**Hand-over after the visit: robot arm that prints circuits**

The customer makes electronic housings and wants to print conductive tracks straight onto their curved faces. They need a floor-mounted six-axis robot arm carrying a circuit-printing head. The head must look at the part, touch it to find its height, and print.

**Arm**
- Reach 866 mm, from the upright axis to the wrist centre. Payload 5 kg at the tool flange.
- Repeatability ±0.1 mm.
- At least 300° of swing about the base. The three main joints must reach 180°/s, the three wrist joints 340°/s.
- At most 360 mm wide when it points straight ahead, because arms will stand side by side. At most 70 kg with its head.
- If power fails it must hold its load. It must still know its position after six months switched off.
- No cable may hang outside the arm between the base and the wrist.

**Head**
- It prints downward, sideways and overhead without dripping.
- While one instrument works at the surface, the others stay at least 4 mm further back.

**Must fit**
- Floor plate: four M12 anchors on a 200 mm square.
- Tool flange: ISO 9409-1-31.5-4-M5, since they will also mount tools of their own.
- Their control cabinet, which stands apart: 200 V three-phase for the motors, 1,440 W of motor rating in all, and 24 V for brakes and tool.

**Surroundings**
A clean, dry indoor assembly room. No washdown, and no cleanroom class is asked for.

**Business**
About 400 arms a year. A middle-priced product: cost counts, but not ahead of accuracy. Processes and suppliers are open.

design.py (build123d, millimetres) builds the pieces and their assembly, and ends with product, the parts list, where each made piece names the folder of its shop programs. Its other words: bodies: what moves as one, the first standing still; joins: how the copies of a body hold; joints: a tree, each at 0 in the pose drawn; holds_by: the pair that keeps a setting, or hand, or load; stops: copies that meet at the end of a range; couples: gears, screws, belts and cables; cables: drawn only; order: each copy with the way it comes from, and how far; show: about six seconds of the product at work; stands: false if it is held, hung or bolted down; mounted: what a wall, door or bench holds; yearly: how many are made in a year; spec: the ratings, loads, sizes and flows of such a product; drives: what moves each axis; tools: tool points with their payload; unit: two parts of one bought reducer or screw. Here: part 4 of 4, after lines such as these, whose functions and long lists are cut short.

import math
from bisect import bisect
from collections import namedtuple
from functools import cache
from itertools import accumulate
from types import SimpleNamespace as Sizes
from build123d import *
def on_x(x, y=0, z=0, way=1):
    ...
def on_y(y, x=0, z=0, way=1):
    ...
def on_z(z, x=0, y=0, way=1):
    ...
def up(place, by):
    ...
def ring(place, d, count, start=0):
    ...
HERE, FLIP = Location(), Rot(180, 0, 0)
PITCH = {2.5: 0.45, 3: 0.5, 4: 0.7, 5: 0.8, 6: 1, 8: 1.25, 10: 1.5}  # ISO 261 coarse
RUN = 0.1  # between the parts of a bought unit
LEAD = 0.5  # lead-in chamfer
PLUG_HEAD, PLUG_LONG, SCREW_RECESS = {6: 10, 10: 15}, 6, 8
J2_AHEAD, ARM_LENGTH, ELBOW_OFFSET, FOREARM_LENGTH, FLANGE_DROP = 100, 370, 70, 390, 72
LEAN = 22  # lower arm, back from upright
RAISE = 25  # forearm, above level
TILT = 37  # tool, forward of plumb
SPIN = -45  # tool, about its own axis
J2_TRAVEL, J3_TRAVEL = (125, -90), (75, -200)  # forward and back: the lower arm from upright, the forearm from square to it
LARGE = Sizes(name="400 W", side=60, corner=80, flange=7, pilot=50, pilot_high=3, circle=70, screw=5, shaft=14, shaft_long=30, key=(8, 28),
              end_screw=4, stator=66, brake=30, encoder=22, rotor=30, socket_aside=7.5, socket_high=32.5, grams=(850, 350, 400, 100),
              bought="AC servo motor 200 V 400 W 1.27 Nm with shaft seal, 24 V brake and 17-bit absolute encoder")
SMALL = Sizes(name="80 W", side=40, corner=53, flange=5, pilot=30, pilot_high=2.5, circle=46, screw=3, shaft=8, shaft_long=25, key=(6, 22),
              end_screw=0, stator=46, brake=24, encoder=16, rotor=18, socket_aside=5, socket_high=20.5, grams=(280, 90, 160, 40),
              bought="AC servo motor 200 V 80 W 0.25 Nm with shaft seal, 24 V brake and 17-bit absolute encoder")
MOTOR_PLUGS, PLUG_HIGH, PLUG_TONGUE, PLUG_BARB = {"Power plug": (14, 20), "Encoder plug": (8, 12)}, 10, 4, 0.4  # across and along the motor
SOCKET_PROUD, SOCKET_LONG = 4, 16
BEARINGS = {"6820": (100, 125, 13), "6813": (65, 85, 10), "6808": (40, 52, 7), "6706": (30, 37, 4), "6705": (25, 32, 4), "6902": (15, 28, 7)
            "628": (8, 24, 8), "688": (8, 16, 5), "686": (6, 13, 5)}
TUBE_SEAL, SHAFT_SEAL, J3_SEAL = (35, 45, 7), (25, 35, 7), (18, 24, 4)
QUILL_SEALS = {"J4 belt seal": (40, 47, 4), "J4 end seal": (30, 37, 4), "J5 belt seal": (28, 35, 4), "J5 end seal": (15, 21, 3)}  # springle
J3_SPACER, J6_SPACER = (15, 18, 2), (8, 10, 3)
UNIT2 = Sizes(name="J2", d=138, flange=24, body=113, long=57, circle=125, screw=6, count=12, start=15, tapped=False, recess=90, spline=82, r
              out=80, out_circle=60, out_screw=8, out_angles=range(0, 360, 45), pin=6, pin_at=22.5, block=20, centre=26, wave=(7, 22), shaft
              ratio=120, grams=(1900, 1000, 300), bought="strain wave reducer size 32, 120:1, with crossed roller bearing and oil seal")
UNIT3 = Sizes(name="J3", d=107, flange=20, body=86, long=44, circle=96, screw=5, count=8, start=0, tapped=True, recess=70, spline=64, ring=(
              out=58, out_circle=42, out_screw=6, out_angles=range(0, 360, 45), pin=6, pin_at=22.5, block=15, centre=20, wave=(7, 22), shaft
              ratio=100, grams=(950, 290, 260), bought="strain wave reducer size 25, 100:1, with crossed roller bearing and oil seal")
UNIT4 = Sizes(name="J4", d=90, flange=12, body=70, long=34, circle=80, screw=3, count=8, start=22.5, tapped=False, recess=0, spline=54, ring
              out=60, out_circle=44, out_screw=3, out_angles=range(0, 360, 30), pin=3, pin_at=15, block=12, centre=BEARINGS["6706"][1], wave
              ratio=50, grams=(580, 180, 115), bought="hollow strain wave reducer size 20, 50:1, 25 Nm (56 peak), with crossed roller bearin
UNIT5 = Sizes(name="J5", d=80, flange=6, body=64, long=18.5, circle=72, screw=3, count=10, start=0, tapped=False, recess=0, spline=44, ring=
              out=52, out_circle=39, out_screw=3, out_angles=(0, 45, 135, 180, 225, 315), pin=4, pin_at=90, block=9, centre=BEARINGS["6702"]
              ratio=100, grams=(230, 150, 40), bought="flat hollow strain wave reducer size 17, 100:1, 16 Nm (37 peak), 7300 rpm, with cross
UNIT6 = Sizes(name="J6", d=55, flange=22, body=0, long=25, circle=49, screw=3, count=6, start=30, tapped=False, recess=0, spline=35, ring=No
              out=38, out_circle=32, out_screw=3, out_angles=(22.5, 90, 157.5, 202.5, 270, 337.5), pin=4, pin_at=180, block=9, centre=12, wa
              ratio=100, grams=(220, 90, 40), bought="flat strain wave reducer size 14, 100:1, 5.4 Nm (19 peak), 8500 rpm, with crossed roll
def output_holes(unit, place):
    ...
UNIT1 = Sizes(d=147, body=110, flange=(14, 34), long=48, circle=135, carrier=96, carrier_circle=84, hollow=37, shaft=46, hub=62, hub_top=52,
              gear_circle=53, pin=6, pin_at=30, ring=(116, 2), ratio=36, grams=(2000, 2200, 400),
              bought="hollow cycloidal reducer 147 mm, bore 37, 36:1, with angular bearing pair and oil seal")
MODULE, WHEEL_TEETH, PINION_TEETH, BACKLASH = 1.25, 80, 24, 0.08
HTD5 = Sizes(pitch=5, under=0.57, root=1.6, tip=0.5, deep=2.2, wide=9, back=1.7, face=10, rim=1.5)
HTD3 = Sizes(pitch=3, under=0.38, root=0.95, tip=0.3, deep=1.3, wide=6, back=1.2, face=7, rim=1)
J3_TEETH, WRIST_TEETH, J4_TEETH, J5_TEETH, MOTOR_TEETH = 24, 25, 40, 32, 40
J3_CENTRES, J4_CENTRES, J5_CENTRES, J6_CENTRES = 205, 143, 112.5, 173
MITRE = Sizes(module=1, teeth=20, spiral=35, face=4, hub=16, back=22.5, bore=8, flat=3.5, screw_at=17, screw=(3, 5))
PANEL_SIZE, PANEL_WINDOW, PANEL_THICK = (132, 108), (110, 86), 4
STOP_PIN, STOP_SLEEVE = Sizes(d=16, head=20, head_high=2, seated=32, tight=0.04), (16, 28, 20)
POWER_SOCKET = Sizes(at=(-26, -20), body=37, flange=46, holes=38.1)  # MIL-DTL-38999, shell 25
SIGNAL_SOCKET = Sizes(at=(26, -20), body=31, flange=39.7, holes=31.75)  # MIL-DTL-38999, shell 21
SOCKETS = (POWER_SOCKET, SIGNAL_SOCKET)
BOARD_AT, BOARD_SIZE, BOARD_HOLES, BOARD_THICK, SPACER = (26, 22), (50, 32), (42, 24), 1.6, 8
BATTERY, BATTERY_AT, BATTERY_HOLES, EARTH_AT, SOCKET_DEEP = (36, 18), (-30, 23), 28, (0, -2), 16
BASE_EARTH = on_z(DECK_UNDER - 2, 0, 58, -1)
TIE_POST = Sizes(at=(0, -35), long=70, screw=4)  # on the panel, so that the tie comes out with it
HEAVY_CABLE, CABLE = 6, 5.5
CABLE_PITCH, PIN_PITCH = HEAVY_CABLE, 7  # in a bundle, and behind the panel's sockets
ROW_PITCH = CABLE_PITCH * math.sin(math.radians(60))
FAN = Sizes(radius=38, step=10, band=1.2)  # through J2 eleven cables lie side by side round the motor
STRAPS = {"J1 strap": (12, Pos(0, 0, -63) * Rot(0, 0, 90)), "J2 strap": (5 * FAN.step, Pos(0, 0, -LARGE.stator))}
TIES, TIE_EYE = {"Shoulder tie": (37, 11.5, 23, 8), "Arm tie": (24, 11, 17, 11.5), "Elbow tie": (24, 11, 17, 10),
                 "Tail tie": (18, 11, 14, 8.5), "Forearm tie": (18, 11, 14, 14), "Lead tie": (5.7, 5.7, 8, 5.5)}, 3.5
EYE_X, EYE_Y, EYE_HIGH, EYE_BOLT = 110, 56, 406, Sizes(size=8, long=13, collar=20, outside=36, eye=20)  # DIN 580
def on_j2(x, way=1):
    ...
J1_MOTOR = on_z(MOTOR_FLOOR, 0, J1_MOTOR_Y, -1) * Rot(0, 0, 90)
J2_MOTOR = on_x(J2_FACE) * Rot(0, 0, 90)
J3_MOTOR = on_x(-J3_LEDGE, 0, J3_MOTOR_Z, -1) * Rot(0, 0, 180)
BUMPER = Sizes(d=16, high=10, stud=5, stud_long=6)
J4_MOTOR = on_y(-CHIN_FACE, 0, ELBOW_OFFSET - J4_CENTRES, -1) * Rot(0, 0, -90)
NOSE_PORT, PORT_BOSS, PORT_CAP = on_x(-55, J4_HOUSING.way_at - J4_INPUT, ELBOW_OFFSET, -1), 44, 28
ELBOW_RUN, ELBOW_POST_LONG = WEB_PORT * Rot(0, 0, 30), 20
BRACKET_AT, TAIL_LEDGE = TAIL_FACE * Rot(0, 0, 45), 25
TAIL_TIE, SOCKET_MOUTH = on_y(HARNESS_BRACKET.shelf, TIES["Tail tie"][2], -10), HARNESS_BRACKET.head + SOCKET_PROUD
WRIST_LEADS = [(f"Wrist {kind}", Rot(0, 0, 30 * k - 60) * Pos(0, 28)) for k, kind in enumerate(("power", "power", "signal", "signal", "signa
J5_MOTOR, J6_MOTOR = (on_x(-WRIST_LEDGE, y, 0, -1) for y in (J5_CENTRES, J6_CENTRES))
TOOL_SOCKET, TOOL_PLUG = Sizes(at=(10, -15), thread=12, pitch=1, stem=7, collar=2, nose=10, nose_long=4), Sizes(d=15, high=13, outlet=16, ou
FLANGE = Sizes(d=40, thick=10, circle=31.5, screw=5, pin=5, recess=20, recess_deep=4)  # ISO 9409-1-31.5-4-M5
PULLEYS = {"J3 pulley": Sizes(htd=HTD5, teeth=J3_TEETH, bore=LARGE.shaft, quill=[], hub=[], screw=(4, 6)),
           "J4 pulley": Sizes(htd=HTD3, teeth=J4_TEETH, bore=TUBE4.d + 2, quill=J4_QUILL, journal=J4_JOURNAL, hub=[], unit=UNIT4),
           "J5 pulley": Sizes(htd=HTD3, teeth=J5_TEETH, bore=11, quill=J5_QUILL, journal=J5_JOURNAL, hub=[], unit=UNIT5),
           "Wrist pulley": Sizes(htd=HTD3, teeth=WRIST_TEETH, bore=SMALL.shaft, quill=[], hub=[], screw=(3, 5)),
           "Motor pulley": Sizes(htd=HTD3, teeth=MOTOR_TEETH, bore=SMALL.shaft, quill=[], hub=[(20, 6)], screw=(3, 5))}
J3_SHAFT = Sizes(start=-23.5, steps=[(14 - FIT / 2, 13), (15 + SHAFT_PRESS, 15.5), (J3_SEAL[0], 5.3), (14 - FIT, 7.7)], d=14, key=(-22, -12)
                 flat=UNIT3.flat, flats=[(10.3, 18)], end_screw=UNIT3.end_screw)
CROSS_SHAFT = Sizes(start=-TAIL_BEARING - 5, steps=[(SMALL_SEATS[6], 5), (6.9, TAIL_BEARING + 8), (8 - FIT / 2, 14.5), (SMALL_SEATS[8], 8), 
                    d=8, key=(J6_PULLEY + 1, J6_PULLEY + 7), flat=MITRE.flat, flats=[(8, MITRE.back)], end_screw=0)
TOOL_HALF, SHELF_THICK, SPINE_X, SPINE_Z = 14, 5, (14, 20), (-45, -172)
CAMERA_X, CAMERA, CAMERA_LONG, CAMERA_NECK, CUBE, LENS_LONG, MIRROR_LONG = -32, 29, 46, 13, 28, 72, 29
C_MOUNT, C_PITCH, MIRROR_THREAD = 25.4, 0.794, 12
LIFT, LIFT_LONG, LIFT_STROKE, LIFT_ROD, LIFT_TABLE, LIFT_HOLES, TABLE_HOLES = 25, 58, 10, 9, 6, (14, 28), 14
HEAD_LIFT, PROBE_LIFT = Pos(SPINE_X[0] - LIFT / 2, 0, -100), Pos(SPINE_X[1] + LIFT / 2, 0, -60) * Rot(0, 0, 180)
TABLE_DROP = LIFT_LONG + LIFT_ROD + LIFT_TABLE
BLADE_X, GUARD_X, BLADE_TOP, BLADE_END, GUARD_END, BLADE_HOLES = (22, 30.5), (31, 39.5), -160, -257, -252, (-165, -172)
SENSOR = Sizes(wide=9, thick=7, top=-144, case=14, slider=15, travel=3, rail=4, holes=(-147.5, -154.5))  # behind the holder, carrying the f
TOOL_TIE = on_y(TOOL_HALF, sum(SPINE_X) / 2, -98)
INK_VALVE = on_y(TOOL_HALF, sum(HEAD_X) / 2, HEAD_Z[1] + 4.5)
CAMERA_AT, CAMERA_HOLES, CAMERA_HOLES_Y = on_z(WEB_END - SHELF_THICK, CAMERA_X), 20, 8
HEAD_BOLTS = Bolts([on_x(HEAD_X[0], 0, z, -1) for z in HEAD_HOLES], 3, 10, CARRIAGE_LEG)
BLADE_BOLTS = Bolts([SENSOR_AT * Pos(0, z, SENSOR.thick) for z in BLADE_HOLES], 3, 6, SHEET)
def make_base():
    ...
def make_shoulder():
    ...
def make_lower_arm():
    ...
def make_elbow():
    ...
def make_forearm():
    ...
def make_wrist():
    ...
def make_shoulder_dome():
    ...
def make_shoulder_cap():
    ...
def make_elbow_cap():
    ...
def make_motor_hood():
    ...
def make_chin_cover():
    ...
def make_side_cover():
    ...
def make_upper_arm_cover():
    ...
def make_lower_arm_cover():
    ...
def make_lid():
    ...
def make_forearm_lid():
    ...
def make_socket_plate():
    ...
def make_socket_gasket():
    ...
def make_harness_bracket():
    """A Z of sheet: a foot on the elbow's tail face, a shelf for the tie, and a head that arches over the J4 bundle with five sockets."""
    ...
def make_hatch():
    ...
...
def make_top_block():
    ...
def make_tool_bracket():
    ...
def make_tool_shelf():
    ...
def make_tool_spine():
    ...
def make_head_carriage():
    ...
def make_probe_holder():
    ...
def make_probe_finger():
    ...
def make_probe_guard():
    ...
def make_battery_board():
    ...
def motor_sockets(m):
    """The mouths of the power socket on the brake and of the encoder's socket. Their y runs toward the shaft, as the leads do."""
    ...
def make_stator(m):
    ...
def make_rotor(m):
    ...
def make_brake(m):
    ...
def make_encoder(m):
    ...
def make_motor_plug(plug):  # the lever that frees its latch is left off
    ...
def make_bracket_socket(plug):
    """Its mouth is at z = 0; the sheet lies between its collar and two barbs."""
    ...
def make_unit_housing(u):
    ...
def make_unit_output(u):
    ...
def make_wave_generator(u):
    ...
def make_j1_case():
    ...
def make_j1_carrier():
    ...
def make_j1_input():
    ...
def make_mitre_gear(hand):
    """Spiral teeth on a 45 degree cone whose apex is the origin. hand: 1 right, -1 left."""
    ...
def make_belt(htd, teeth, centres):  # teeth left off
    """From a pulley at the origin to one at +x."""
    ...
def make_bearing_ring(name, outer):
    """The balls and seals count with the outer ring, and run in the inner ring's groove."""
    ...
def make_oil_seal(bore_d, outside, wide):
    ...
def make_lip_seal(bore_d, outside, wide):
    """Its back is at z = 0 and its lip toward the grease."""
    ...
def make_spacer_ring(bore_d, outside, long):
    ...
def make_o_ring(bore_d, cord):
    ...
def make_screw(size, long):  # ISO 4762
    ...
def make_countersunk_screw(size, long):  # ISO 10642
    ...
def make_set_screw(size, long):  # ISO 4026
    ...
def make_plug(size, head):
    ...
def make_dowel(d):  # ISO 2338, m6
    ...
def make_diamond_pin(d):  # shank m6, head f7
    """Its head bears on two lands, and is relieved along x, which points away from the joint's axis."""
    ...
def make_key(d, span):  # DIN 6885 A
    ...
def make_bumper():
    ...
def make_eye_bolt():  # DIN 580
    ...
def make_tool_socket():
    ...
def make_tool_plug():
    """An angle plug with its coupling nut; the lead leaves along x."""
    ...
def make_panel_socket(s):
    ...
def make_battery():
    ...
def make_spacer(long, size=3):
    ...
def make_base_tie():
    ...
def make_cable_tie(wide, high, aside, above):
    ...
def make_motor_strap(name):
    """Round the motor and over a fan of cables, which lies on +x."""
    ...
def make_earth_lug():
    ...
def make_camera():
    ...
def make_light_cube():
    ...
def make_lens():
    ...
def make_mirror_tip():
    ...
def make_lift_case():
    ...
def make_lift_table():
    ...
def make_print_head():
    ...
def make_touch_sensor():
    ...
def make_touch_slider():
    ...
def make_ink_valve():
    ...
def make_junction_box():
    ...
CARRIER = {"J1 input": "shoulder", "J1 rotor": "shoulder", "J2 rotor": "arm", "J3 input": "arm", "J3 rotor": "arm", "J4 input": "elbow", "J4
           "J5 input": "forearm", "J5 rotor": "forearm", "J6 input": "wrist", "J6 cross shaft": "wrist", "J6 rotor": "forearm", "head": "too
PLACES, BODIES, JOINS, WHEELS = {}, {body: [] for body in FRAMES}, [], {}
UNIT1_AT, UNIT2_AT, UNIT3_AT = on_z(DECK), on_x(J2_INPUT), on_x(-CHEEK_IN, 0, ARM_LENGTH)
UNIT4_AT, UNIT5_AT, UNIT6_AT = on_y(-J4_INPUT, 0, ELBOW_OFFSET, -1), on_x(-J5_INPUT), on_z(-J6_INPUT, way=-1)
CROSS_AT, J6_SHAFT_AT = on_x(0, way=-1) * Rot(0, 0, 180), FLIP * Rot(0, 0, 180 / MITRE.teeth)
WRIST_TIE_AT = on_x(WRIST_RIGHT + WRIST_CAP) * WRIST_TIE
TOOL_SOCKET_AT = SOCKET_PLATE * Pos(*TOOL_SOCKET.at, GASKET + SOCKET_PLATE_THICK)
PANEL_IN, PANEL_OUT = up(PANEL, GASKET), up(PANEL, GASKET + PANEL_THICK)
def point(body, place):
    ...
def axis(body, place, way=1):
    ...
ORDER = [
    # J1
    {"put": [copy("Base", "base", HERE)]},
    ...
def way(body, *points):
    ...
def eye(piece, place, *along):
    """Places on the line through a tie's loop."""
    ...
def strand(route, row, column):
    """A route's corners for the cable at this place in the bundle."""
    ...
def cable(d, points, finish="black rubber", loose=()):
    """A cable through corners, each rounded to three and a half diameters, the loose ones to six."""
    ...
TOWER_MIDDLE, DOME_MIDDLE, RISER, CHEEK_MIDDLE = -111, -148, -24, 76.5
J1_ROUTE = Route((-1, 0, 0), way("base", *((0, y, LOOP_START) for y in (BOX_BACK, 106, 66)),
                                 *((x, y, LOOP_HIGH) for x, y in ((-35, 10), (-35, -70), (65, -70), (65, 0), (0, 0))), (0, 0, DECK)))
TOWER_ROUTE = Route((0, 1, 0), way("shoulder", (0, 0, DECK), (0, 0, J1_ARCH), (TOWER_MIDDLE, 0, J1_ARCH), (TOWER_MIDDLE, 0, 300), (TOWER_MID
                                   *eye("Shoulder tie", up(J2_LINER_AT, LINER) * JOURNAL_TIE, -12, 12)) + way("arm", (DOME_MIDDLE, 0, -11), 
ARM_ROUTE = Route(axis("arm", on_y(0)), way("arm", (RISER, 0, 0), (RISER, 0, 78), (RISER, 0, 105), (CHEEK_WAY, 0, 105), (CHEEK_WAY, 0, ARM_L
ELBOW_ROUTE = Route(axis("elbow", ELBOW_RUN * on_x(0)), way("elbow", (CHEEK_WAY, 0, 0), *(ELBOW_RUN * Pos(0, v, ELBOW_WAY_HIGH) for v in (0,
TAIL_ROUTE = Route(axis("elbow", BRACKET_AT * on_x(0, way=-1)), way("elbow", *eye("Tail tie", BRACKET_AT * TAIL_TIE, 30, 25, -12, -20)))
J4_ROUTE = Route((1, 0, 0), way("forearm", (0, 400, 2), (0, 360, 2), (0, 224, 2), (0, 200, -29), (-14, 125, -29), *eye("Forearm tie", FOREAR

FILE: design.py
# The thirteen cables count across the harness: power with brake from -6 (J1) inward, signals from 6 (J1) inward. -2 to 2 go on to the wrist and the tool.
JACKETS = {k: "orange rubber" if k < 0 else "black rubber" if k == 2 else "green rubber" for k in range(-6, 7)}
EDGE_SLOTS = [(-1, 0.5), (-1, 1.5), (0, 2), (1, 2.5)]  # up the tower the J2 and J3 cables move through these, and the round bundle becomes a ribbon of two rows
# Each cable's own corners, on its link, from the bundle to its plug or socket
BRANCHES = {
    -6: [(2 * ROW_PITCH, 0, 219), (17, 18, 250), (-34, 38, 226)],
    6: [(-2 * ROW_PITCH, 0, 237), (-33, 44, 237)],
    -5: [(-30, -29, 25), (-30, -76, 30), (-15, -56, -32)],
    5: [(-12, 28, 26), (-23, -3, 43), (-21, -21, 33)],
    -4: [(-27, -24, 70)],
    4: [(-27, 24, 70)],
    -3: [(25, -45, 43), (26, -69, 11), (28, -41, 0)],
    3: [(47, -3, 71), (33, 35, 36), (39, 35, 9), (38, -18, -54)],
    -2: [(17, -27, 66)],
    -1: [(46, -26, 51)],
    0: [],
    1: [],
    2: [],
}
TURNS = {-6: 25, 6: 52, -5: 11, 5: 30, -4: 40, 4: 70, -3: 15, 3: 54, -2: 10, -1: 25, 0: 18, 1: 34, 2: 21}  # from each cable's last corner to its end
FOREARM_BRANCHES = {
    -2: [(-11, 72, 30), (-22, 102, 31)],
    -1: [(-21, 80, 23)],
    0: [(-12, 83, 18), (-10, 113, 32)],
    1: [(-5, 83, 20)],
    2: [(-1, 80, 26), (39, 86, 19), (31, 93, -9)],
}
FOREARM_TURNS = {-2: 21, -1: 20, 0: 16, 1: 12, 2: 14}
# The tool's lead bows from its plug to a tie on the J5 axis, on the side away from the cheek. From there a slack loop hangs behind the tool, up to a tie on its spine;
# as J6 turns, the loop winds round the tool, below the cheek.
TOOL_LEAD = (way("forearm", *(TOOL_SOCKET_AT * Pos(x, 0, TOOL_SOCKET.collar + TOOL_PLUG.outlet_at) for x in (TOOL_PLUG.outlet, 46)))
             + way("wrist", (58, 40, 26), *eye("Lead tie", WRIST_TIE_AT, 26, -16), (54, 30, -38))
             + way("tool", (14, 62, -185), (11, 22, -185), *eye("Lead tie", TOOL_TIE, -14, 14), (10, 19, -64), (10, 11, -52)))


def slot(k, flat=2):
    """Cable k's row and column. flat: 0 in the round bundle, 2 in the ribbon."""
    if abs(k) == 6:
        return -k / 3, 0
    row, column = EDGE_SLOTS[abs(k) - 4 + flat] if abs(k) > 3 else (k % 2, abs(k) / 2)
    return row - flat / 4, math.copysign(column, k)


def plug_end(m, place, k):
    """Where cable k enters its motor plug; z runs back along the cable."""
    plug = list(MOTOR_PLUGS)[k >= 0]
    return place * motor_sockets(m)[plug] * on_y(MOTOR_PLUGS[plug][1] / 2, 0, PLUG_HIGH / 2)


def main_cable(k, body, end):
    """From its pins in the base, with the bundle as far as its link."""
    row, column = slot(k, 0)
    pin = PANEL_OUT * Pos(*SOCKETS[k >= 0].at) * Pos((column - math.copysign(0.5, k)) * PIN_PITCH, row * ROW_PITCH, -SOCKET_DEEP)
    loop = strand(J1_ROUTE, row, column)
    tower = [strand(TOWER_ROUTE, *slot(k, flat)) for flat in range(3)]
    fan = way("arm", *(Rot(-k * FAN.step, 0, 0) * Pos(x + slot(k)[0] * ROW_PITCH, 0, FAN.radius) for x in (DOME_MIDDLE, RISER)))
    legs = [way("base", pin, up(pin, -10)) + loop,
            tower[0][:3] + tower[1][3:4] + tower[2][4:] + fan[:1], fan[1:], strand(ARM_ROUTE, *slot(k)) + strand(ELBOW_ROUTE, *slot(k))]
    points = [p for leg in legs[:7 - abs(k)] for p in leg] + way(body, *BRANCHES[k], up(end, TURNS[k]), end)
    return cable(HEAVY_CABLE if k < -3 else CABLE, points, JACKETS[k], loop[1:])


def forearm_cable(k, end):
    """From its plug under the elbow cap, round to the tail tie and forward through J4."""
    plug = BRACKET_AT * up(WRIST_LEADS[k + 2][1], SOCKET_MOUTH + PLUG_HIGH)
    points = way("elbow", plug, up(plug, 41)) + strand(TAIL_ROUTE, -slot(k)[0], k / 2) + strand(J4_ROUTE, -slot(k)[0], k / 2)
    return cable(CABLE, points + way("forearm", *FOREARM_BRANCHES[k], up(end, FOREARM_TURNS[k]), end), JACKETS[k])


def pair(*points):
    """A plus and a minus lead side by side behind the panel."""
    return [cable(1.6, way("base", *(PANEL_IN * Pos(x, y + off, z) for x, y, z in points)), finish) for off, finish in ((-1.25, "red rubber"), (1.25, "black rubber"))]


CABLES = [
    *(main_cable(k, body, plug_end(m, place, k)) for n, body, m, place in (
        (6, "shoulder", LARGE, J1_MOTOR), (5, "arm", LARGE, J2_MOTOR), (4, "arm", LARGE, J3_MOTOR), (3, "elbow", SMALL, J4_MOTOR)) for k in (-n, n)),
    *(main_cable(k, "elbow", BRACKET_AT * up(place, SOCKET_MOUTH - SOCKET_LONG) * FLIP) for k, (_, place) in enumerate(WRIST_LEADS, -2)),
    *(forearm_cable(k, plug_end(SMALL, place, k)) for k, place in enumerate((J6_MOTOR, J5_MOTOR, J6_MOTOR, J5_MOTOR), -2)),
    forearm_cable(2, up(TOOL_SOCKET_AT, -TOOL_SOCKET.stem) * FLIP),
    cable(CABLE, TOOL_LEAD),
    *pair((BATTERY_AT[0] + BATTERY[0] / 2, 22, -9), (-2, 22, -9), (-2, 22, -27), (13, 22, -27), (13, 22, -SPACER - BOARD_THICK)),
    *pair((39, 22, -SPACER - BOARD_THICK), (39, 22, -29), (18, -11, -29), (18, -11, PANEL_THICK - SOCKET_DEEP)),
    cable(2, way("base", *(PANEL_IN * Pos(*p) for p in ((-17, -29, PANEL_THICK - SOCKET_DEEP), (-17, -29, -22), (0, -29, -22), (0, -29, -2.5), (0, EARTH_AT[1] - 14, -2.5)))), "yellow rubber"),
    cable(2, way("base", *(PANEL_IN * Pos(-35, -11, z) for z in (PANEL_THICK - SOCKET_DEEP, -70)), (35, 52, 70), (62, 52, 86), (30, 86, 90), *(BASE_EARTH * Pos(0, -y, 2.5) for y in (26, 14))), "yellow rubber"),
    cable(2.5, way("tool", (-24, 7, -52), (-24, 9, -60), (-24, 26, -64), (-28, 26, -84), (-28, CAMERA / 2, -84))),
    cable(2.5, way("tool", (12.5, 7, -36), (24, 7, -36), (32, 24, -44), (32, 24, -64.5), (32, LIFT / 2 + 1.5, -64.5))),
    cable(2.5, way("tool", (0, 7, -52), (0, 9, -60), (0, 26, -64), (0, 26, -106.5), (0, LIFT / 2 + 1.5, -106.5))),
    cable(2.5, way("tool", (6, 7, -52), (6, 9, -60), (6, 26, -64), (6, 22, -150)) + way("head", (6, 32, -210), (6, TOOL_HALF, -210))),
    cable(2.5, way("tool", (-6, 7, -52), (-6, 9, -60), (-6, 30, -62), (26, 30, -110)) + way("probe", (26, 24, -143), (26, 8, -143))),
]


def copies(piece, shape):
    return [place * shape for place in PLACES[piece]]


if __name__ == "__main__":
    assembly = Compound(children=[
        *copies("Base", make_base()),  # Base
        *copies("Bumper", make_bumper()),  # Bumper
        *copies("J1 guard tube", make_j1_guard_tube()),  # J1 guard tube
        *copies("Shoulder", make_shoulder()),  # Shoulder
        *copies("Tube seal", make_oil_seal(*TUBE_SEAL)),  # Tube seal
        *copies("J1 case", make_j1_case()),  # J1 case
        *copies("J1 carrier", make_j1_carrier()),  # J1 carrier
        *copies("J1 input", make_j1_input()),  # J1 input
        *copies("O-ring 116x2", make_o_ring(116, 2)),  # O-ring 116x2
        *copies("J1 wheel", make_j1_wheel()),  # J1 wheel
        *copies("Stop pin", make_stop_pin()),  # Stop pin
        *copies("Stop sleeve", make_spacer_ring(*STOP_SLEEVE)),  # Stop sleeve
        *copies("Earth lug", make_earth_lug()),  # Earth lug
        *copies("Tie post", make_spacer(TIE_POST.long, TIE_POST.screw)),  # Tie post
        *copies("Base tie", make_base_tie()),  # Base tie

        *copies("Hatch", make_hatch()),  # Hatch
        *copies("Stator 400 W", make_stator(LARGE)),  # Stator 400 W
        *copies("Rotor 400 W", make_rotor(LARGE)),  # Rotor 400 W
        *copies("Brake 400 W", make_brake(LARGE)),  # Brake 400 W
        *copies("Encoder 400 W", make_encoder(LARGE)),  # Encoder 400 W
        *copies("Power plug", make_motor_plug("Power plug")),  # Power plug
        *copies("Encoder plug", make_motor_plug("Encoder plug")),  # Encoder plug
        *copies("J1 pinion", make_j1_pinion()),  # J1 pinion
        *copies("Lower arm", make_lower_arm()),  # Lower arm
        *copies("Bearing 6820 outer", make_bearing_ring("6820", True)),  # Bearing 6820 outer
        *copies("Bearing 6820 inner", make_bearing_ring("6820", False)),  # Bearing 6820 inner
        *copies("J2 circular spline", make_unit_housing(UNIT2)),  # J2 circular spline
        *copies("J2 flexspline", make_unit_output(UNIT2)),  # J2 flexspline
        *copies("J2 wave generator", make_wave_generator(UNIT2)),  # J2 wave generator
        *copies("O-ring 100x2", make_o_ring(100, 2)),  # O-ring 100x2
        *copies("J2 motor flange", make_j2_motor_flange()),  # J2 motor flange
        *copies("Shaft seal", make_oil_seal(*SHAFT_SEAL)),  # Shaft seal
        *copies("J2 hub", make_j2_hub()),  # J2 hub
        *copies("Grease plug M10", make_plug(10, PLUG_HEAD[10])),  # Grease plug M10
        *copies("J2 journal", make_j2_journal()),  # J2 journal
        *copies("J2 liner", make_j2_liner()),  # J2 liner
        *copies("J2 clamp ring", make_j2_clamp_ring()),  # J2 clamp ring
        *copies("Shoulder tie", make_cable_tie(*TIES["Shoulder tie"])),  # Shoulder tie
        *copies("Elbow", make_elbow()),  # Elbow
        *copies("Bearing 6813 outer", make_bearing_ring("6813", True)),  # Bearing 6813 outer
        *copies("Bearing 6813 inner", make_bearing_ring("6813", False)),  # Bearing 6813 inner
        *copies("J3 circular spline", make_unit_housing(UNIT3)),  # J3 circular spline
        *copies("J3 flexspline", make_unit_output(UNIT3)),  # J3 flexspline
        *copies("J3 wave generator", make_wave_generator(UNIT3)),  # J3 wave generator
        *copies("O-ring 78x2", make_o_ring(78, 2)),  # O-ring 78x2
        *copies("J3 input housing", make_j3_input_housing()),  # J3 input housing
        *copies("Bearing 6902 outer", make_bearing_ring("6902", True)),  # Bearing 6902 outer
        *copies("Bearing 6902 inner", make_bearing_ring("6902", False)),  # Bearing 6902 inner
        *copies("J3 seal", make_oil_seal(*J3_SEAL)),  # J3 seal
        *copies("J3 retainer", make_j3_retainer()),  # J3 retainer
        *copies("J3 input shaft", make_j3_input_shaft()),  # J3 input shaft
        *copies("J3 spacer", make_spacer_ring(*J3_SPACER)),  # J3 spacer
        *copies("J3 pulley", make_j3_pulley()),  # J3 pulley
        *copies("J3 journal", make_j3_journal()),  # J3 journal
        *copies("J3 liner", make_j3_liner()),  # J3 liner
        *copies("J3 clamp ring", make_j3_clamp_ring()),  # J3 clamp ring
        *copies("Arm tie", make_cable_tie(*TIES["Arm tie"])),  # Arm tie
        *copies("J3 motor plate", make_j3_motor_plate()),  # J3 motor plate
        *copies("J3 belt", make_belt(HTD5, (J3_TEETH, J3_TEETH), J3_CENTRES)),  # J3 belt
        *copies("J4 circular spline", make_unit_housing(UNIT4)),  # J4 circular spline
        *copies("J4 flexspline", make_unit_output(UNIT4)),  # J4 flexspline
        *copies("J4 wave generator", make_wave_generator(UNIT4)),  # J4 wave generator
        *copies("J4 pulley", make_j4_pulley()),  # J4 pulley
        *copies("J4 input housing", make_j4_input_housing()),  # J4 input housing
        *copies("J4 retainer", make_j4_retainer()),  # J4 retainer
        *copies("Bearing 6808 outer", make_bearing_ring("6808", True)),  # Bearing 6808 outer
        *copies("Bearing 6808 inner", make_bearing_ring("6808", False)),  # Bearing 6808 inner
        *copies("Bearing 6706 outer", make_bearing_ring("6706", True)),  # Bearing 6706 outer
        *copies("Bearing 6706 inner", make_bearing_ring("6706", False)),  # Bearing 6706 inner
        *copies("J4 belt seal", make_lip_seal(*QUILL_SEALS["J4 belt seal"])),  # J4 belt seal
        *copies("J4 end seal", make_lip_seal(*QUILL_SEALS["J4 end seal"])),  # J4 end seal
        *copies("J5 belt seal", make_lip_seal(*QUILL_SEALS["J5 belt seal"])),  # J5 belt seal
        *copies("J5 end seal", make_lip_seal(*QUILL_SEALS["J5 end seal"])),  # J5 end seal
        *copies("Bearing 6705 outer", make_bearing_ring("6705", True)),  # Bearing 6705 outer
        *copies("Bearing 6705 inner", make_bearing_ring("6705", False)),  # Bearing 6705 inner
        *copies("Stator 80 W", make_stator(SMALL)),  # Stator 80 W
        *copies("Rotor 80 W", make_rotor(SMALL)),  # Rotor 80 W
        *copies("Brake 80 W", make_brake(SMALL)),  # Brake 80 W
        *copies("Encoder 80 W", make_encoder(SMALL)),  # Encoder 80 W
        *copies("Wrist motor plate", make_wrist_motor_plate()),  # Wrist motor plate
        *copies("Wrist pulley", make_wrist_pulley()),  # Wrist pulley
        *copies("J4 belt", make_belt(HTD3, (WRIST_TEETH, J4_TEETH), J4_CENTRES)),  # J4 belt
        *copies("J4 guard tube", make_j4_guard_tube()),  # J4 guard tube
        *copies("Forearm", make_forearm()),  # Forearm
        *copies("J5 circular spline", make_unit_housing(UNIT5)),  # J5 circular spline
        *copies("J5 flexspline", make_unit_output(UNIT5)),  # J5 flexspline
        *copies("J5 wave generator", make_wave_generator(UNIT5)),  # J5 wave generator
        *copies("J5 pulley", make_j5_pulley()),  # J5 pulley
        *copies("J5 input housing", make_j5_input_housing()),  # J5 input housing
        *copies("J5 retainer", make_j5_retainer()),  # J5 retainer
        *copies("Bearing 6702 outer", make_bearing_ring("6702", True)),  # Bearing 6702 outer
        *copies("Bearing 6702 inner", make_bearing_ring("6702", False)),  # Bearing 6702 inner
        *copies("Wrist", make_wrist()),  # Wrist
        *copies("J6 spacer", make_spacer_ring(*J6_SPACER)),  # J6 spacer
        *copies("Bearing 688 outer", make_bearing_ring("688", True)),  # Bearing 688 outer
        *copies("Bearing 688 inner", make_bearing_ring("688", False)),  # Bearing 688 inner
        *copies("J6 retainer", make_j6_retainer()),  # J6 retainer
        *copies("Cross shaft", make_cross_shaft()),  # Cross shaft
        *copies("Mitre gear LH", make_mitre_gear(-1)),  # Mitre gear LH
        *copies("Mitre gear RH", make_mitre_gear(1)),  # Mitre gear RH
        *copies("Grease plug M6", make_plug(6, PLUG_HEAD[6])),  # Grease plug M6
        *copies("J6 input shaft", make_j6_input_shaft()),  # J6 input shaft
        *copies("J6 circular spline", make_unit_housing(UNIT6)),  # J6 circular spline
        *copies("J6 flexspline", make_unit_output(UNIT6)),  # J6 flexspline
        *copies("J6 wave generator", make_wave_generator(UNIT6)),  # J6 wave generator
        *copies("End ring", make_end_ring()),  # End ring
        *copies("Tool flange", make_tool_flange()),  # Tool flange
        *copies("Wrist cap", make_wrist_cap()),  # Wrist cap
        *copies("Bearing 628 outer", make_bearing_ring("628", True)),  # Bearing 628 outer
        *copies("Bearing 628 inner", make_bearing_ring("628", False)),  # Bearing 628 inner
        *copies("Bearing 686 outer", make_bearing_ring("686", True)),  # Bearing 686 outer
        *copies("Bearing 686 inner", make_bearing_ring("686", False)),  # Bearing 686 inner
        *copies("Motor pulley", make_motor_pulley()),  # Motor pulley
        *copies("J5 belt", make_belt(HTD3, (MOTOR_TEETH, J5_TEETH), J5_CENTRES)),  # J5 belt
        *copies("J6 belt", make_belt(HTD3, (MOTOR_TEETH, WRIST_TEETH), J6_CENTRES)),  # J6 belt
        *copies("Panel gasket", make_panel_gasket()),  # Panel gasket
        *copies("Panel", make_panel()),  # Panel
        *copies("Power socket", make_panel_socket(POWER_SOCKET)),  # Power socket
        *copies("Panel socket", make_panel_socket(SIGNAL_SOCKET)),  # Panel socket
        *copies("Spacer", make_spacer(SPACER)),  # Spacer
        *copies("Battery board", make_battery_board()),  # Battery board
        *copies("Battery", make_battery()),  # Battery
        *copies("Motor hood", make_motor_hood()),  # Motor hood
        *copies("Front lid", make_lid()),  # Front lid
        *copies("Side lid", make_lid()),  # Side lid
        *copies("Shoulder dome", make_shoulder_dome()),  # Shoulder dome
        *copies("Shoulder cap", make_shoulder_cap()),  # Shoulder cap
        *copies("Eye bolt", make_eye_bolt()),  # Eye bolt
        *copies("Blanking plug", make_plug(6, PLUG_HEAD[6])),  # Blanking plug
        *copies("Upper arm cover", make_upper_arm_cover()),  # Upper arm cover
        *copies("Lower arm cover", make_lower_arm_cover()),  # Lower arm cover
        *copies("Chin cover", make_chin_cover()),  # Chin cover
        *copies("Elbow gasket", make_elbow_gasket()),  # Elbow gasket
        *copies("Elbow cap", make_elbow_cap()),  # Elbow cap
        *copies("Port cap", make_plug(6, PORT_CAP)),  # Port cap
        *copies("Side gasket", make_side_gasket()),  # Side gasket
        *copies("Side cover", make_side_cover()),  # Side cover
        *copies("Forearm lid", make_forearm_lid()),  # Forearm lid
        *copies("Lead tie", make_cable_tie(*TIES["Lead tie"])),  # Lead tie
        *copies("Socket gasket", make_socket_gasket()),  # Socket gasket
        *copies("Socket plate", make_socket_plate()),  # Socket plate
        *copies("Tool socket", make_tool_socket()),  # Tool socket
        *copies("Tool plug", make_tool_plug()),  # Tool plug
        *copies("Harness bracket", make_harness_bracket()),  # Harness bracket
        *copies("Wrist power socket", make_bracket_socket("Wrist power plug")),  # Wrist power socket
        *copies("Wrist signal socket", make_bracket_socket("Wrist signal plug")),  # Wrist signal socket
        *copies("Wrist power plug", make_motor_plug("Wrist power plug")),  # Wrist power plug
        *copies("Wrist signal plug", make_motor_plug("Wrist signal plug")),  # Wrist signal plug
        *copies("Elbow post", make_spacer(ELBOW_POST_LONG)),  # Elbow post
        *copies("Elbow tie", make_cable_tie(*TIES["Elbow tie"])),  # Elbow tie
        *copies("Tail tie", make_cable_tie(*TIES["Tail tie"])),  # Tail tie
        *copies("Forearm tie", make_cable_tie(*TIES["Forearm tie"])),  # Forearm tie
        *copies("J1 strap", make_motor_strap("J1 strap")),  # J1 strap
        *copies("J2 strap", make_motor_strap("J2 strap")),  # J2 strap
        *copies("Flange dowel", make_dowel(FLANGE.pin)),  # Flange dowel
        *copies("Top block", make_top_block()),  # Top block
        *copies("Ink valve", make_ink_valve()),  # Ink valve
        *copies("Tool bracket", make_tool_bracket()),  # Tool bracket
        *copies("Junction box", make_junction_box()),  # Junction box
        *copies("Tool shelf", make_tool_shelf()),  # Tool shelf
        *copies("Camera", make_camera()),  # Camera
        *copies("Spine dowel", make_dowel(3)),  # Spine dowel
        *copies("Tool spine", make_tool_spine()),  # Tool spine
        *copies("Lift case", make_lift_case()),  # Lift case
        *copies("Lift table", make_lift_table()),  # Lift table
        *copies("Head carriage", make_head_carriage()),  # Head carriage
        *copies("Print head", make_print_head()),  # Print head
        *copies("Probe holder", make_probe_holder()),  # Probe holder
        *copies("Touch sensor", make_touch_sensor()),  # Touch sensor
        *copies("Touch slider", make_touch_slider()),  # Touch slider
        *copies("Probe finger", make_probe_finger()),  # Probe finger
        *copies("Probe guard", make_probe_guard()),  # Probe guard
        *copies("Light cube", make_light_cube()),  # Light cube
        *copies("Lens", make_lens()),  # Lens
        *copies("Mirror tip", make_mirror_tip()),  # Mirror tip
        *copies("Key 5x20", make_key(LARGE.shaft, LARGE.key)),  # Key 5x20
        *copies("Key 5x10", make_key(J3_SHAFT.d, J3_SHAFT.key)),  # Key 5x10
        *copies("Key 2x16", make_key(SMALL.shaft, SMALL.key)),  # Key 2x16
        *copies("Key 2x6", make_key(CROSS_SHAFT.d, CROSS_SHAFT.key)),  # Key 2x6
        *copies("Dowel 3x12", make_dowel(3)),  # Dowel 3x12
        *copies("Dowel 4x12", make_dowel(4)),  # Dowel 4x12
        *copies("Dowel 6x12", make_dowel(6)),  # Dowel 6x12
        *copies("Diamond pin", make_diamond_pin(UNIT2.pin)),  # Diamond pin
        *copies("Screw M2.5x10", make_screw(2.5, 10)),  # Screw M2.5x10
        *copies("Screw M2.5x16", make_screw(2.5, 16)),  # Screw M2.5x16
        *copies("Screw M3x6", make_screw(3, 6)),  # Screw M3x6
        *copies("Screw M3x8", make_screw(3, 8)),  # Screw M3x8
        *copies("Screw M3x10", make_screw(3, 10)),  # Screw M3x10
        *copies("Screw M3x12", make_screw(3, 12)),  # Screw M3x12
        *copies("Screw M3x16", make_screw(3, 16)),  # Screw M3x16
        *copies("Screw M3x25", make_screw(3, 25)),  # Screw M3x25
        *copies("Screw M3x35", make_screw(3, 35)),  # Screw M3x35
        *copies("Screw M4x5", make_screw(4, 5)),  # Screw M4x5
        *copies("Screw M4x6", make_screw(4, 6)),  # Screw M4x6
        *copies("Screw M4x10", make_screw(4, 10)),  # Screw M4x10
        *copies("Screw M4x12", make_screw(4, 12)),  # Screw M4x12
        *copies("Screw M4x14", make_screw(4, 14)),  # Screw M4x14
        *copies("Screw M4x16", make_screw(4, 16)),  # Screw M4x16
        *copies("Screw M4x25", make_screw(4, 25)),  # Screw M4x25
        *copies("Screw M5x6", make_screw(5, 6)),  # Screw M5x6
        *copies("Screw M5x12", make_screw(5, 12)),  # Screw M5x12
        *copies("Screw M5x16", make_screw(5, 16)),  # Screw M5x16
        *copies("Screw M5x20", make_screw(5, 20)),  # Screw M5x20
        *copies("Screw M6x20", make_screw(6, 20)),  # Screw M6x20
        *copies("Screw M6x30", make_screw(6, 30)),  # Screw M6x30
        *copies("Screw M6x50", make_screw(6, 50)),  # Screw M6x50
        *copies("Screw M8x25", make_screw(8, 25)),  # Screw M8x25
        *copies("Countersunk screw M3x10", make_countersunk_screw(3, 10)),  # Countersunk screw M3x10
        *copies("Set screw M3x5", make_set_screw(3, 5)),  # Set screw M3x5
        *copies("Set screw M4x6", make_set_screw(4, 6)),  # Set screw M4x6
    ])


# ======== The product
IVORY, CAST, BAR, STEEL = "#e6e2cc paint", "aluminium A356", "aluminium 6061-T6", "steel C45"
MADE = {
    ("cast iron", IVORY): ["Base"],
    (CAST, IVORY): ["Shoulder", "Lower arm", "Elbow", "Forearm", "Wrist", "Shoulder dome", "Shoulder cap", "Elbow cap", "Motor hood", "Chin cover", "Side cover"],
    ("aluminium 5052-H32", IVORY): ["Upper arm cover", "Lower arm cover", "Forearm lid", "Socket plate"],
    ("mild steel S235", "zinc steel"): ["Hatch", "Panel", "J3 motor plate", "Wrist motor plate", "J3 retainer", "J4 retainer", "J5 retainer", "J6 retainer",
                                        "J2 clamp ring", "J3 clamp ring", "Harness bracket"],
    ("rubber NBR", "#d8d5c4 rubber"): ["Panel gasket", "Elbow gasket", "Side gasket", "Socket gasket"],
    (STEEL, "blackened steel"): ["J1 guard tube", "J2 journal", "J3 journal", "J2 hub", "Tool flange"],
    ("alloy steel 42CrMo4", "steel"): ["J1 wheel", "J1 pinion", "J3 input shaft", "Cross shaft", "J6 input shaft"],
    ("alloy steel 42CrMo4", "blackened steel"): ["Stop pin"],
    ("acetal (POM)", "white plastic"): ["J4 guard tube", "J2 liner", "J3 liner"],
    (BAR, "aluminium"): ["J2 motor flange", "J3 input housing", "J4 input housing", "J5 input housing", *PULLEYS, "Top block", "Tool bracket", "Tool shelf", "Tool spine", "Head carriage", "Probe holder"],
    (BAR, IVORY): ["Wrist cap"],
    (BAR, "black anodised"): ["End ring"],
    ("stainless spring steel 301", "stainless steel"): ["Probe finger"],
    ("PC", "clear"): ["Probe guard"],
    ("FR4", "green plastic"): ["Battery board"],
}


def threads(places, d, deep, male=False, pitch=None):
    return [{"male": male, "d": d, "pitch": pitch or PITCH[d], "from": point("base", p), "to": point("base", up(p, -deep))} for p in places]


def bought(name, finish, grams=None, tapped=None, material=None):
    return {k: v for k, v in {"bought": name, "finish": finish, "grams": grams, "threads": tapped, "material": material}.items() if v}


PIECES = {name: {"folder": name.lower().replace(" ", "_"), "material": material, "finish": finish} for (material, finish), names in MADE.items() for name in names}
PIECES |= {name: {"folder": "lid", "material": "aluminium 5052-H32", "finish": finish} for name, finish in (("Front lid", IVORY), ("Side lid", "black paint"))}
for name in PLACES:
    for start, standard, finish in (("Screw ", "ISO4762", "blackened steel"), ("Set screw ", "ISO4026", "blackened steel"), ("O-ring ", "ORING", "black rubber"),
                                    ("Countersunk screw ", "ISO10642", "blackened steel"), ("Dowel ", "ISO2338", "steel"), ("Key ", "parallel key DIN 6885 A, square,", "steel")):
        if name.startswith(start):
            PIECES[name] = bought(f"{standard} {name.removeprefix(start)}", finish)
for m in (LARGE, SMALL):
    PIECES |= {
        f"Stator {m.name}": bought(m.bought, "black paint", m.grams[0]),
        f"Rotor {m.name}": bought(m.bought, "steel", m.grams[1], m.end_screw and threads([on_z(m.shaft_long)], m.end_screw, 10)),
        f"Brake {m.name}": bought(m.bought, "dark grey paint", m.grams[2]),
        f"Encoder {m.name}": bought(m.bought, "black plastic", m.grams[3]),
    }
for u in (UNIT2, UNIT3, UNIT4, UNIT5, UNIT6):
    PIECES |= {
        f"{u.name} circular spline": bought(u.bought, "steel", u.grams[0], u.tapped and threads(ring(FLIP, u.circle, u.count), u.screw, u.flange)),
        f"{u.name} flexspline": bought(u.bought, "steel", u.grams[1], threads(output_holes(u, on_z(u.long)), u.out_screw, u.block - 1)),
        f"{u.name} wave generator": bought(u.bought, "steel", u.grams[2]),
    }
for name, sizes in BEARINGS.items():
    PIECES |= {f"Bearing {name} {part}": bought(f"sealed ball bearing {name}-2RS C3, %g x %g x %g" % sizes, "steel") for part in ("inner", "outer")}
LIFT_UNIT = "stepper linear actuator 24 V 5 W with driver, lead screw and guided table, 10 mm stroke, 30 N"
TOUCH_UNIT = "touch sensor 24 V with sprung, ball-guided slider, 3 mm travel, 1 N, switching at 0.3 mm"
PIECES |= {
    "J1 case": bought(UNIT1.bought, "steel", UNIT1.grams[0]),
    "J1 carrier": bought(UNIT1.bought, "steel", UNIT1.grams[1], threads(ring(FLIP, UNIT1.carrier_circle, 6), 8, 17)),
    "J1 input": bought(UNIT1.bought, "steel", UNIT1.grams[2], threads(ring(on_z(UNIT1.hub_top), UNIT1.gear_circle, 4), 4, 5 - RUN)),
    **{f"Mitre gear {mark}": bought(f"hardened spiral mitre bevel gear, {hand} hand, of a lapped pair, module 1, 20 teeth, 35 deg spiral, hub and 8 mm D-bore finished to order", "steel", None,
                                    threads([on_x(MITRE.hub / 2, 0, MITRE.screw_at)], MITRE.screw[0], MITRE.hub / 2 - MITRE.flat)) for mark, hand in (("LH", "left"), ("RH", "right"))},
    "Power plug": bought("motor maker's keyed, latching angle plug for power and brake, 6 poles in own chambers at 4.2 mm pitch, 600 V 9 A", "black plastic", 8),
    "Encoder plug": bought("motor maker's keyed, latching angle plug for the encoder, 6 poles at 2 mm pitch, 30 V 1 A", "grey plastic", 4),
    "J3 belt": bought("toothed belt HTD 530-5M-9", "black rubber", 19, material="rubber CR"),
    "J4 belt": bought("toothed belt HTD 384-3M-6", "black rubber", 6, material="rubber CR"),
    "J5 belt": bought("toothed belt HTD 333-3M-6", "black rubber", 5, material="rubber CR"),
    "J6 belt": bought("toothed belt HTD 444-3M-6", "black rubber", 7, material="rubber CR"),
    "J3 spacer": bought("steel spacer ring %g x %g x %g" % J3_SPACER, "steel"),
    "J6 spacer": bought("steel spacer ring %g x %g x %g" % J6_SPACER, "steel"),
    **{name: bought("cable tie with M3 mounting eye", "black plastic", 1, material="PA6") for name in TIES},
    "Base tie": bought("cable tie with right-angle M4 mount", "black plastic", 1, material="PA6"),
    **{name: bought(f"hexagon spacer M{size} x {long}, male and female", "steel", None, threads([HERE], size, PANEL_THICK, True) + threads([on_z(long)], size, 2 * size))
       for name, long, size in (("Tie post", TIE_POST.long, TIE_POST.screw), ("Elbow post", ELBOW_POST_LONG, 3))},
    "Tube seal": bought("oil seal %g x %g x %g NBR" % TUBE_SEAL, "black rubber", 8, material="rubber NBR"),
    "Shaft seal": bought("oil seal %g x %g x %g NBR" % SHAFT_SEAL, "black rubber", 7, material="rubber NBR"),
    "J3 seal": bought("oil seal %g x %g x %g NBR" % J3_SEAL, "black rubber", 2, material="rubber NBR"),
    **{name: bought("springless shaft seal G %g x %g x %g NBR, to 10 m/s" % sizes, "black rubber", 3, material="rubber NBR") for name, sizes in QUILL_SEALS.items()},
    "Grease plug M6": bought("screw plug M6 with sealing ring", "blackened steel", None, threads([HERE], 6, PLUG_LONG, True)),
    "Grease plug M10": bought("screw plug M10 with sealing ring", "blackened steel", None, threads([HERE], 10, PLUG_LONG, True)),
    "Port cap": bought("screw-in cover cap 28 mm, M6", "black plastic", 3, threads([HERE], 6, PLUG_LONG, True)),
    "Blanking plug": bought("screw-in blanking plug M6", "#b9b6a8 plastic", 0.5, threads([HERE], 6, PLUG_LONG, True)),
    "Flange dowel": bought("ISO2338 5x12", "steel"),
    "Spine dowel": bought("ISO2338 3x12", "steel"),
    "Diamond pin": bought("hardened diamond locating pin, shank 6 m6, head 6 f7, 12 long", "steel"),
    "Bumper": bought("urethane stop pad 16 x 10 with M5 stud", "#d9d5a4 plastic", 4, threads([HERE], BUMPER.stud, BUMPER.stud_long, True)),
    "Stop sleeve": bought("urethane buffer tube %g x %g x %g, 90 Shore A" % STOP_SLEEVE, "#d9d5a4 plastic", 10),
    "Eye bolt": bought("lifting eye bolt DIN 580 M8", IVORY, 60, threads([HERE], EYE_BOLT.size, EYE_BOLT.long, True)),
    "Tool socket": bought("keyed circular panel socket, 8 poles, 30 V 2 A, M12 x 1 stem", "#4a4418 paint", 9,
                          threads([HERE], TOOL_SOCKET.thread, TOOL_SOCKET.stem, True, TOOL_SOCKET.pitch)
                          + threads([on_z(TOOL_SOCKET.collar, way=-1)], TOOL_SOCKET.nose, TOOL_SOCKET.nose_long, True, 0.75)),
    "Tool plug": bought("keyed circular angle plug with coupling nut and cable clamp, 8 poles, 30 V 2 A", "#4a4418 paint", 10, threads([FLIP], TOOL_SOCKET.nose, TOOL_SOCKET.nose_long + LEAD, pitch=0.75)),
    **{f"Wrist {kind} {half}": bought(f"keyed, pin-coded, latching {form}, {poles}", finish, 2, material="PA6")
       for kind, poles, finish in (("power", "6 poles in own chambers at 3 mm pitch, 600 V 5 A", "black plastic"), ("signal", "8 poles at 2 mm pitch, 30 V 2 A", "grey plastic"))
       for half, form in (("plug", "in-line plug"), ("socket", "snap-in panel socket"))},
    **{name: bought("cable strap with rubber saddle, 125 C", "black rubber", 3, material="rubber EPDM") for name in STRAPS},
    "Power socket": bought("circular panel socket MIL-DTL-38999, shell 25, key N, 43 pins (20 of 13 A, 23 of 7.5 A), 600 V", "zinc steel", 95),
    "Panel socket": bought("circular panel socket MIL-DTL-38999, shell 21, key A, 41 poles of 7.5 A, for signals", "zinc steel", 70),
    "Battery": bought("lithium thionyl chloride battery pack 3.6 V 2 Ah, primary, with fuse and lead", "blue plastic", 20),
    "Spacer": bought("hexagon spacer M3 x 8, male and female", "brass", None, threads([HERE], 3, PANEL_THICK, True) + threads([on_z(SPACER)], 3, 6)),
    "Earth lug": bought("crimp ring terminal M4", "brass"),
    "Camera": bought("C-mount camera, 29 mm square, 24 V 3 W", "#14162a paint", 80,
                     threads(ring(Pos(0, CAMERA_HOLES_Y), CAMERA_HOLES, 2), 3, 5) + threads([on_z(-CAMERA_LONG - CAMERA_NECK, way=-1)], C_MOUNT, 5, pitch=C_PITCH)),
    "Light cube": bought("C-mount beam splitter cube, 28 mm", "aluminium", 45, threads([FLIP], C_MOUNT, 4, True, C_PITCH) + threads([on_z(-CUBE, way=-1)], C_MOUNT, 5, pitch=C_PITCH)),
    "Lens": bought("C-mount telecentric lens", "black paint", 60, threads([FLIP], C_MOUNT, 4, True, C_PITCH) + threads([on_z(-LENS_LONG, way=-1)], MIRROR_THREAD, 5, pitch=0.5)),
    "Mirror tip": bought("oblique-view mirror tip M12 x 0.5", "chrome", 12, threads([FLIP], MIRROR_THREAD, 4, True, 0.5)),
    "Lift case": bought(LIFT_UNIT, "#14162a paint", 150, threads([on_x(LIFT / 2, 0, -z) for z in LIFT_HOLES], 3, 6.2)),
    "Lift table": bought(LIFT_UNIT, "steel", 35, threads(ring(on_z(-TABLE_DROP, way=-1), TABLE_HOLES, 4), 3, 5)),
    "Touch sensor": bought(TOUCH_UNIT, "steel", 7),
    "Touch slider": bought(TOUCH_UNIT, "steel", 5, threads([Pos(0, z, SENSOR.thick) for z in BLADE_HOLES], 3, 4.5)),
    "Print head": bought("piezo inkjet head 24 V 2 W with driver", "aluminium", 80, threads(HEAD_BOLTS.places, 3, 5) + threads([INK_VALVE], 6, PLUG_LONG + 1)),
    "Ink valve": bought("sealed ink cartridge with back-pressure valve, -12 mbar, in its hollow M6 outlet stud", "black plastic", 6, threads([HERE], 6, PLUG_LONG, True)),
    "Junction box": bought("passive sensor junction box, 5 ways, 24 V", "black plastic", 25),
}


def hinge(name, on, moves, place, span=None):
    return {"name": name, "type": "hinge", "on": on, "moves": moves, "at": point(on, place), "axis": axis(on, place)} | ({"range": span} if span else {})


def reducer(joint, follower, ratio):
    return {"follows": follower, "drive": joint, "ratio": ratio, "between": [f"{joint} wave generator-1", f"{joint} flexspline-1"], "unit": True}


def belt(joint, driven):
    return {"follows": f"{joint} rotor", "drive": driven, "between": [WHEELS[f"{joint} rotor"], WHEELS[driven]], "belt": f"{joint} belt-1"}


def drive(joint, m, number, rated, peak, speed):
    return {"joint": joint, "by": [f"Stator {m.name}-{number}", f"Rotor {m.name}-{number}"], "rated": rated, "peak": peak, "speed": speed, "brake": True}


ELBOW_UP, WRIST_DOWN = RAISE - LEAN, 90 + RAISE - TILT
LIFTS = (("head", 1), ("probe", 2))
product = {
    "name": "Six-axis robot arm with circuit-printing head",
    "yearly": 400,
    "pieces": PIECES,
    "bodies": BODIES,
    "joins": JOINS,
    "joints": [
        # The ranges are the controller's limits; pads stop J1 to J3 just beyond them. The arm works behind a guard, which is left out with the cabinet.
        hinge("J1", "base", "shoulder", UNIT1_AT, [-170, 170]),
        hinge("J2", "shoulder", "arm", on_j2(0), [LEAN + end for end in J2_TRAVEL[::-1]]),
        hinge("J3", "arm", "elbow", on_x(0, 0, ARM_LENGTH), [ELBOW_UP + end for end in J3_TRAVEL[::-1]]),
        hinge("J4", "elbow", "forearm", UNIT4_AT, [-190, 190]),
        hinge("J5", "forearm", "wrist", on_x(0), [-120 - WRIST_DOWN, 120 - WRIST_DOWN]),
        hinge("J6", "wrist", "tool", UNIT6_AT, [SPIN - 360, SPIN + 360]),
        *(hinge(body, CARRIER[body], body, place) for body, place in (
            ("J1 input", UNIT1_AT), ("J1 rotor", J1_MOTOR), ("J2 rotor", J2_MOTOR), ("J3 input", UNIT3_AT), ("J3 rotor", J3_MOTOR), ("J4 input", UNIT4_AT), ("J4 rotor", J4_MOTOR),
            ("J5 input", UNIT5_AT), ("J5 rotor", J5_MOTOR), ("J6 input", J6_SHAFT_AT), ("J6 cross shaft", CROSS_AT), ("J6 rotor", J6_MOTOR))),
        *({"name": f"{body} lift", "type": "slide", "on": "tool", "moves": body, "at": point("tool", lift), "axis": axis("tool", lift, -1), "range": [0, LIFT_STROKE]}
          for body, lift in (("head", HEAD_LIFT), ("probe", PROBE_LIFT))),
        {"name": "probe touch", "type": "slide", "on": "probe", "moves": "finger", "at": point("tool", BLADE_BOLTS.places[0]), "axis": axis("tool", HERE), "range": [0, SENSOR.travel], "holds_by": "load"},
    ],
    "stops": [{"joint": f"{body} lift", "at": at, "between": [f"Lift table-{n}", f"Lift case-{n}"]} for body, n in LIFTS for at in (0, LIFT_STROKE)]
             + [{"joint": "probe touch", "at": at, "between": ["Touch slider-1", "Touch sensor-1"]} for at in (0, SENSOR.travel)],

    "couples": [
        {"follows": "J1 input", "drive": "J1", "ratio": UNIT1.ratio, "between": ["J1 input-1", "J1 carrier-1"], "unit": True},
        {"follows": "J1 rotor", "drive": "J1 input", "ratio": WHEEL_TEETH / PINION_TEETH, "between": ["J1 pinion-1", "J1 wheel-1"]},
        reducer("J2", "J2 rotor", UNIT2.ratio),
        reducer("J3", "J3 input", -UNIT3.ratio), belt("J3", "J3 input"),
        reducer("J4", "J4 input", -UNIT4.ratio), belt("J4", "J4 input"),
        reducer("J5", "J5 input", -UNIT5.ratio), belt("J5", "J5 input"),
        reducer("J6", "J6 input", -UNIT6.ratio),
        # A turn of J5 also rolls the mitre gears, and so turns J6 by a hundredth of it, which the controller cancels; no couple says so
        {"follows": "J6 cross shaft", "drive": "J6 input", "ratio": -1, "between": ["Mitre gear LH-1", "Mitre gear RH-1"]},
        belt("J6", "J6 cross shaft"),
    ],
    "drives": [
        drive("J1", LARGE, 1, 98, 245, 200), drive("J2", LARGE, 2, 125, 340, 200), drive("J3", LARGE, 3, 67, 157, 260),
        # Belts and reducers together: J4 and J5 80:1, J6 62.5:1
        drive("J4", SMALL, 1, 15, 34, 380), drive("J5", SMALL, 2, 15, 37, 380), drive("J6", SMALL, 3, 5.4, 18, 510) | {"with": "J5"},
        *({"joint": f"{body} lift", "by": [f"Lift case-{n}", f"Lift table-{n}"], "rated": 30, "peak": 30, "speed": 20} for body, n in LIFTS),
    ],
    "tools": [{"on": "Tool flange-1", "at": point("tool", HERE), "payload_kg": 5}],
    # Rails. The cabinet, which is left out, holds the six amplifiers, the brake outputs, the tool's supply, a breaker or fuse for each rail and the two-channel stop circuit;
    # a stop button or the door opens its contactors, which cuts motor power and drops all brakes.
    #   Motor power, 200 V three-phase from the amplifiers, Power socket-1: J1 to J3 2.8 A (8.5 A peak) on its 13 A pins, J4 to J6 0.9 A (2.7 A peak).
    #   Brakes, 24 V from the brake outputs, Power socket-1: 0.3 A each, in the motor's power cable.
    #   Encoders, 5 V 0.1 A each with their serial lines, Panel socket-1.
    #   Encoder backup, 3.6 V 0.3 mA from Battery-1 through the battery board to the encoder cables at Panel socket-1.
    #   Tool, 24 V 0.7 A and signals, the touch sensor's input among them, Panel socket-1.
    #   Earth, Power socket-1, on 13 A pins: to panel and base by their own leads; to shoulder, lower arm, elbow and forearm by the earth cores of the motors bolted to each, 0.06 ohm at most.
    # Cables 1 to 8: power with brake (orange), then encoder (green), for J1 to J4 in turn. 9 to 13: J6 and J5 power, J6 and J5 encoder, tool, as far as the harness bracket;
    # 14 to 18: the same five, on through J4. 19: tool plug to junction box. 20 to 23: battery to board, board to socket. 24, 25: earth of panel and base.
    # 26 to 29: junction box to camera, probe lift, head lift and print head, each with its driver built in. 30: touch sensor. 1 to 19 are robot torsion cable.
    "cables": CABLES,
    "order": ORDER,
    "show": [
        {"move": {"J1": 50, "J2": 45, "J3": 12, "J5": -20, "J6": -45}, "seconds": 1.5},
        {"move": {"probe lift": 8}, "seconds": 0.4},
        {"move": {"probe lift": 10, "probe touch": 2}, "seconds": 0.2},
        {"move": {"probe lift": 0, "probe touch": 0, "head lift": 10}, "seconds": 0.5},
        {"move": {"J1": 30, "J2": 50, "J3": 8, "J4": -30, "J6": -20}, "seconds": 1},
        {"move": {"J1": 70, "J4": 30, "J6": -70}, "seconds": 1.5},
        {"move": {"J1": 0, "J2": 0, "J3": 0, "J4": 0, "J5": 0, "J6": 0, "head lift": 0}, "seconds": 1.5},
    ],
    "spec": {"grams": 64000, "volts": 200, "watts": 1440, "mates": [["Tool flange-1", "PCD 31.5"], ["Base-1", "holes 200"]]},
    "stands": False,
    "mounted": ["Base-1"],
}
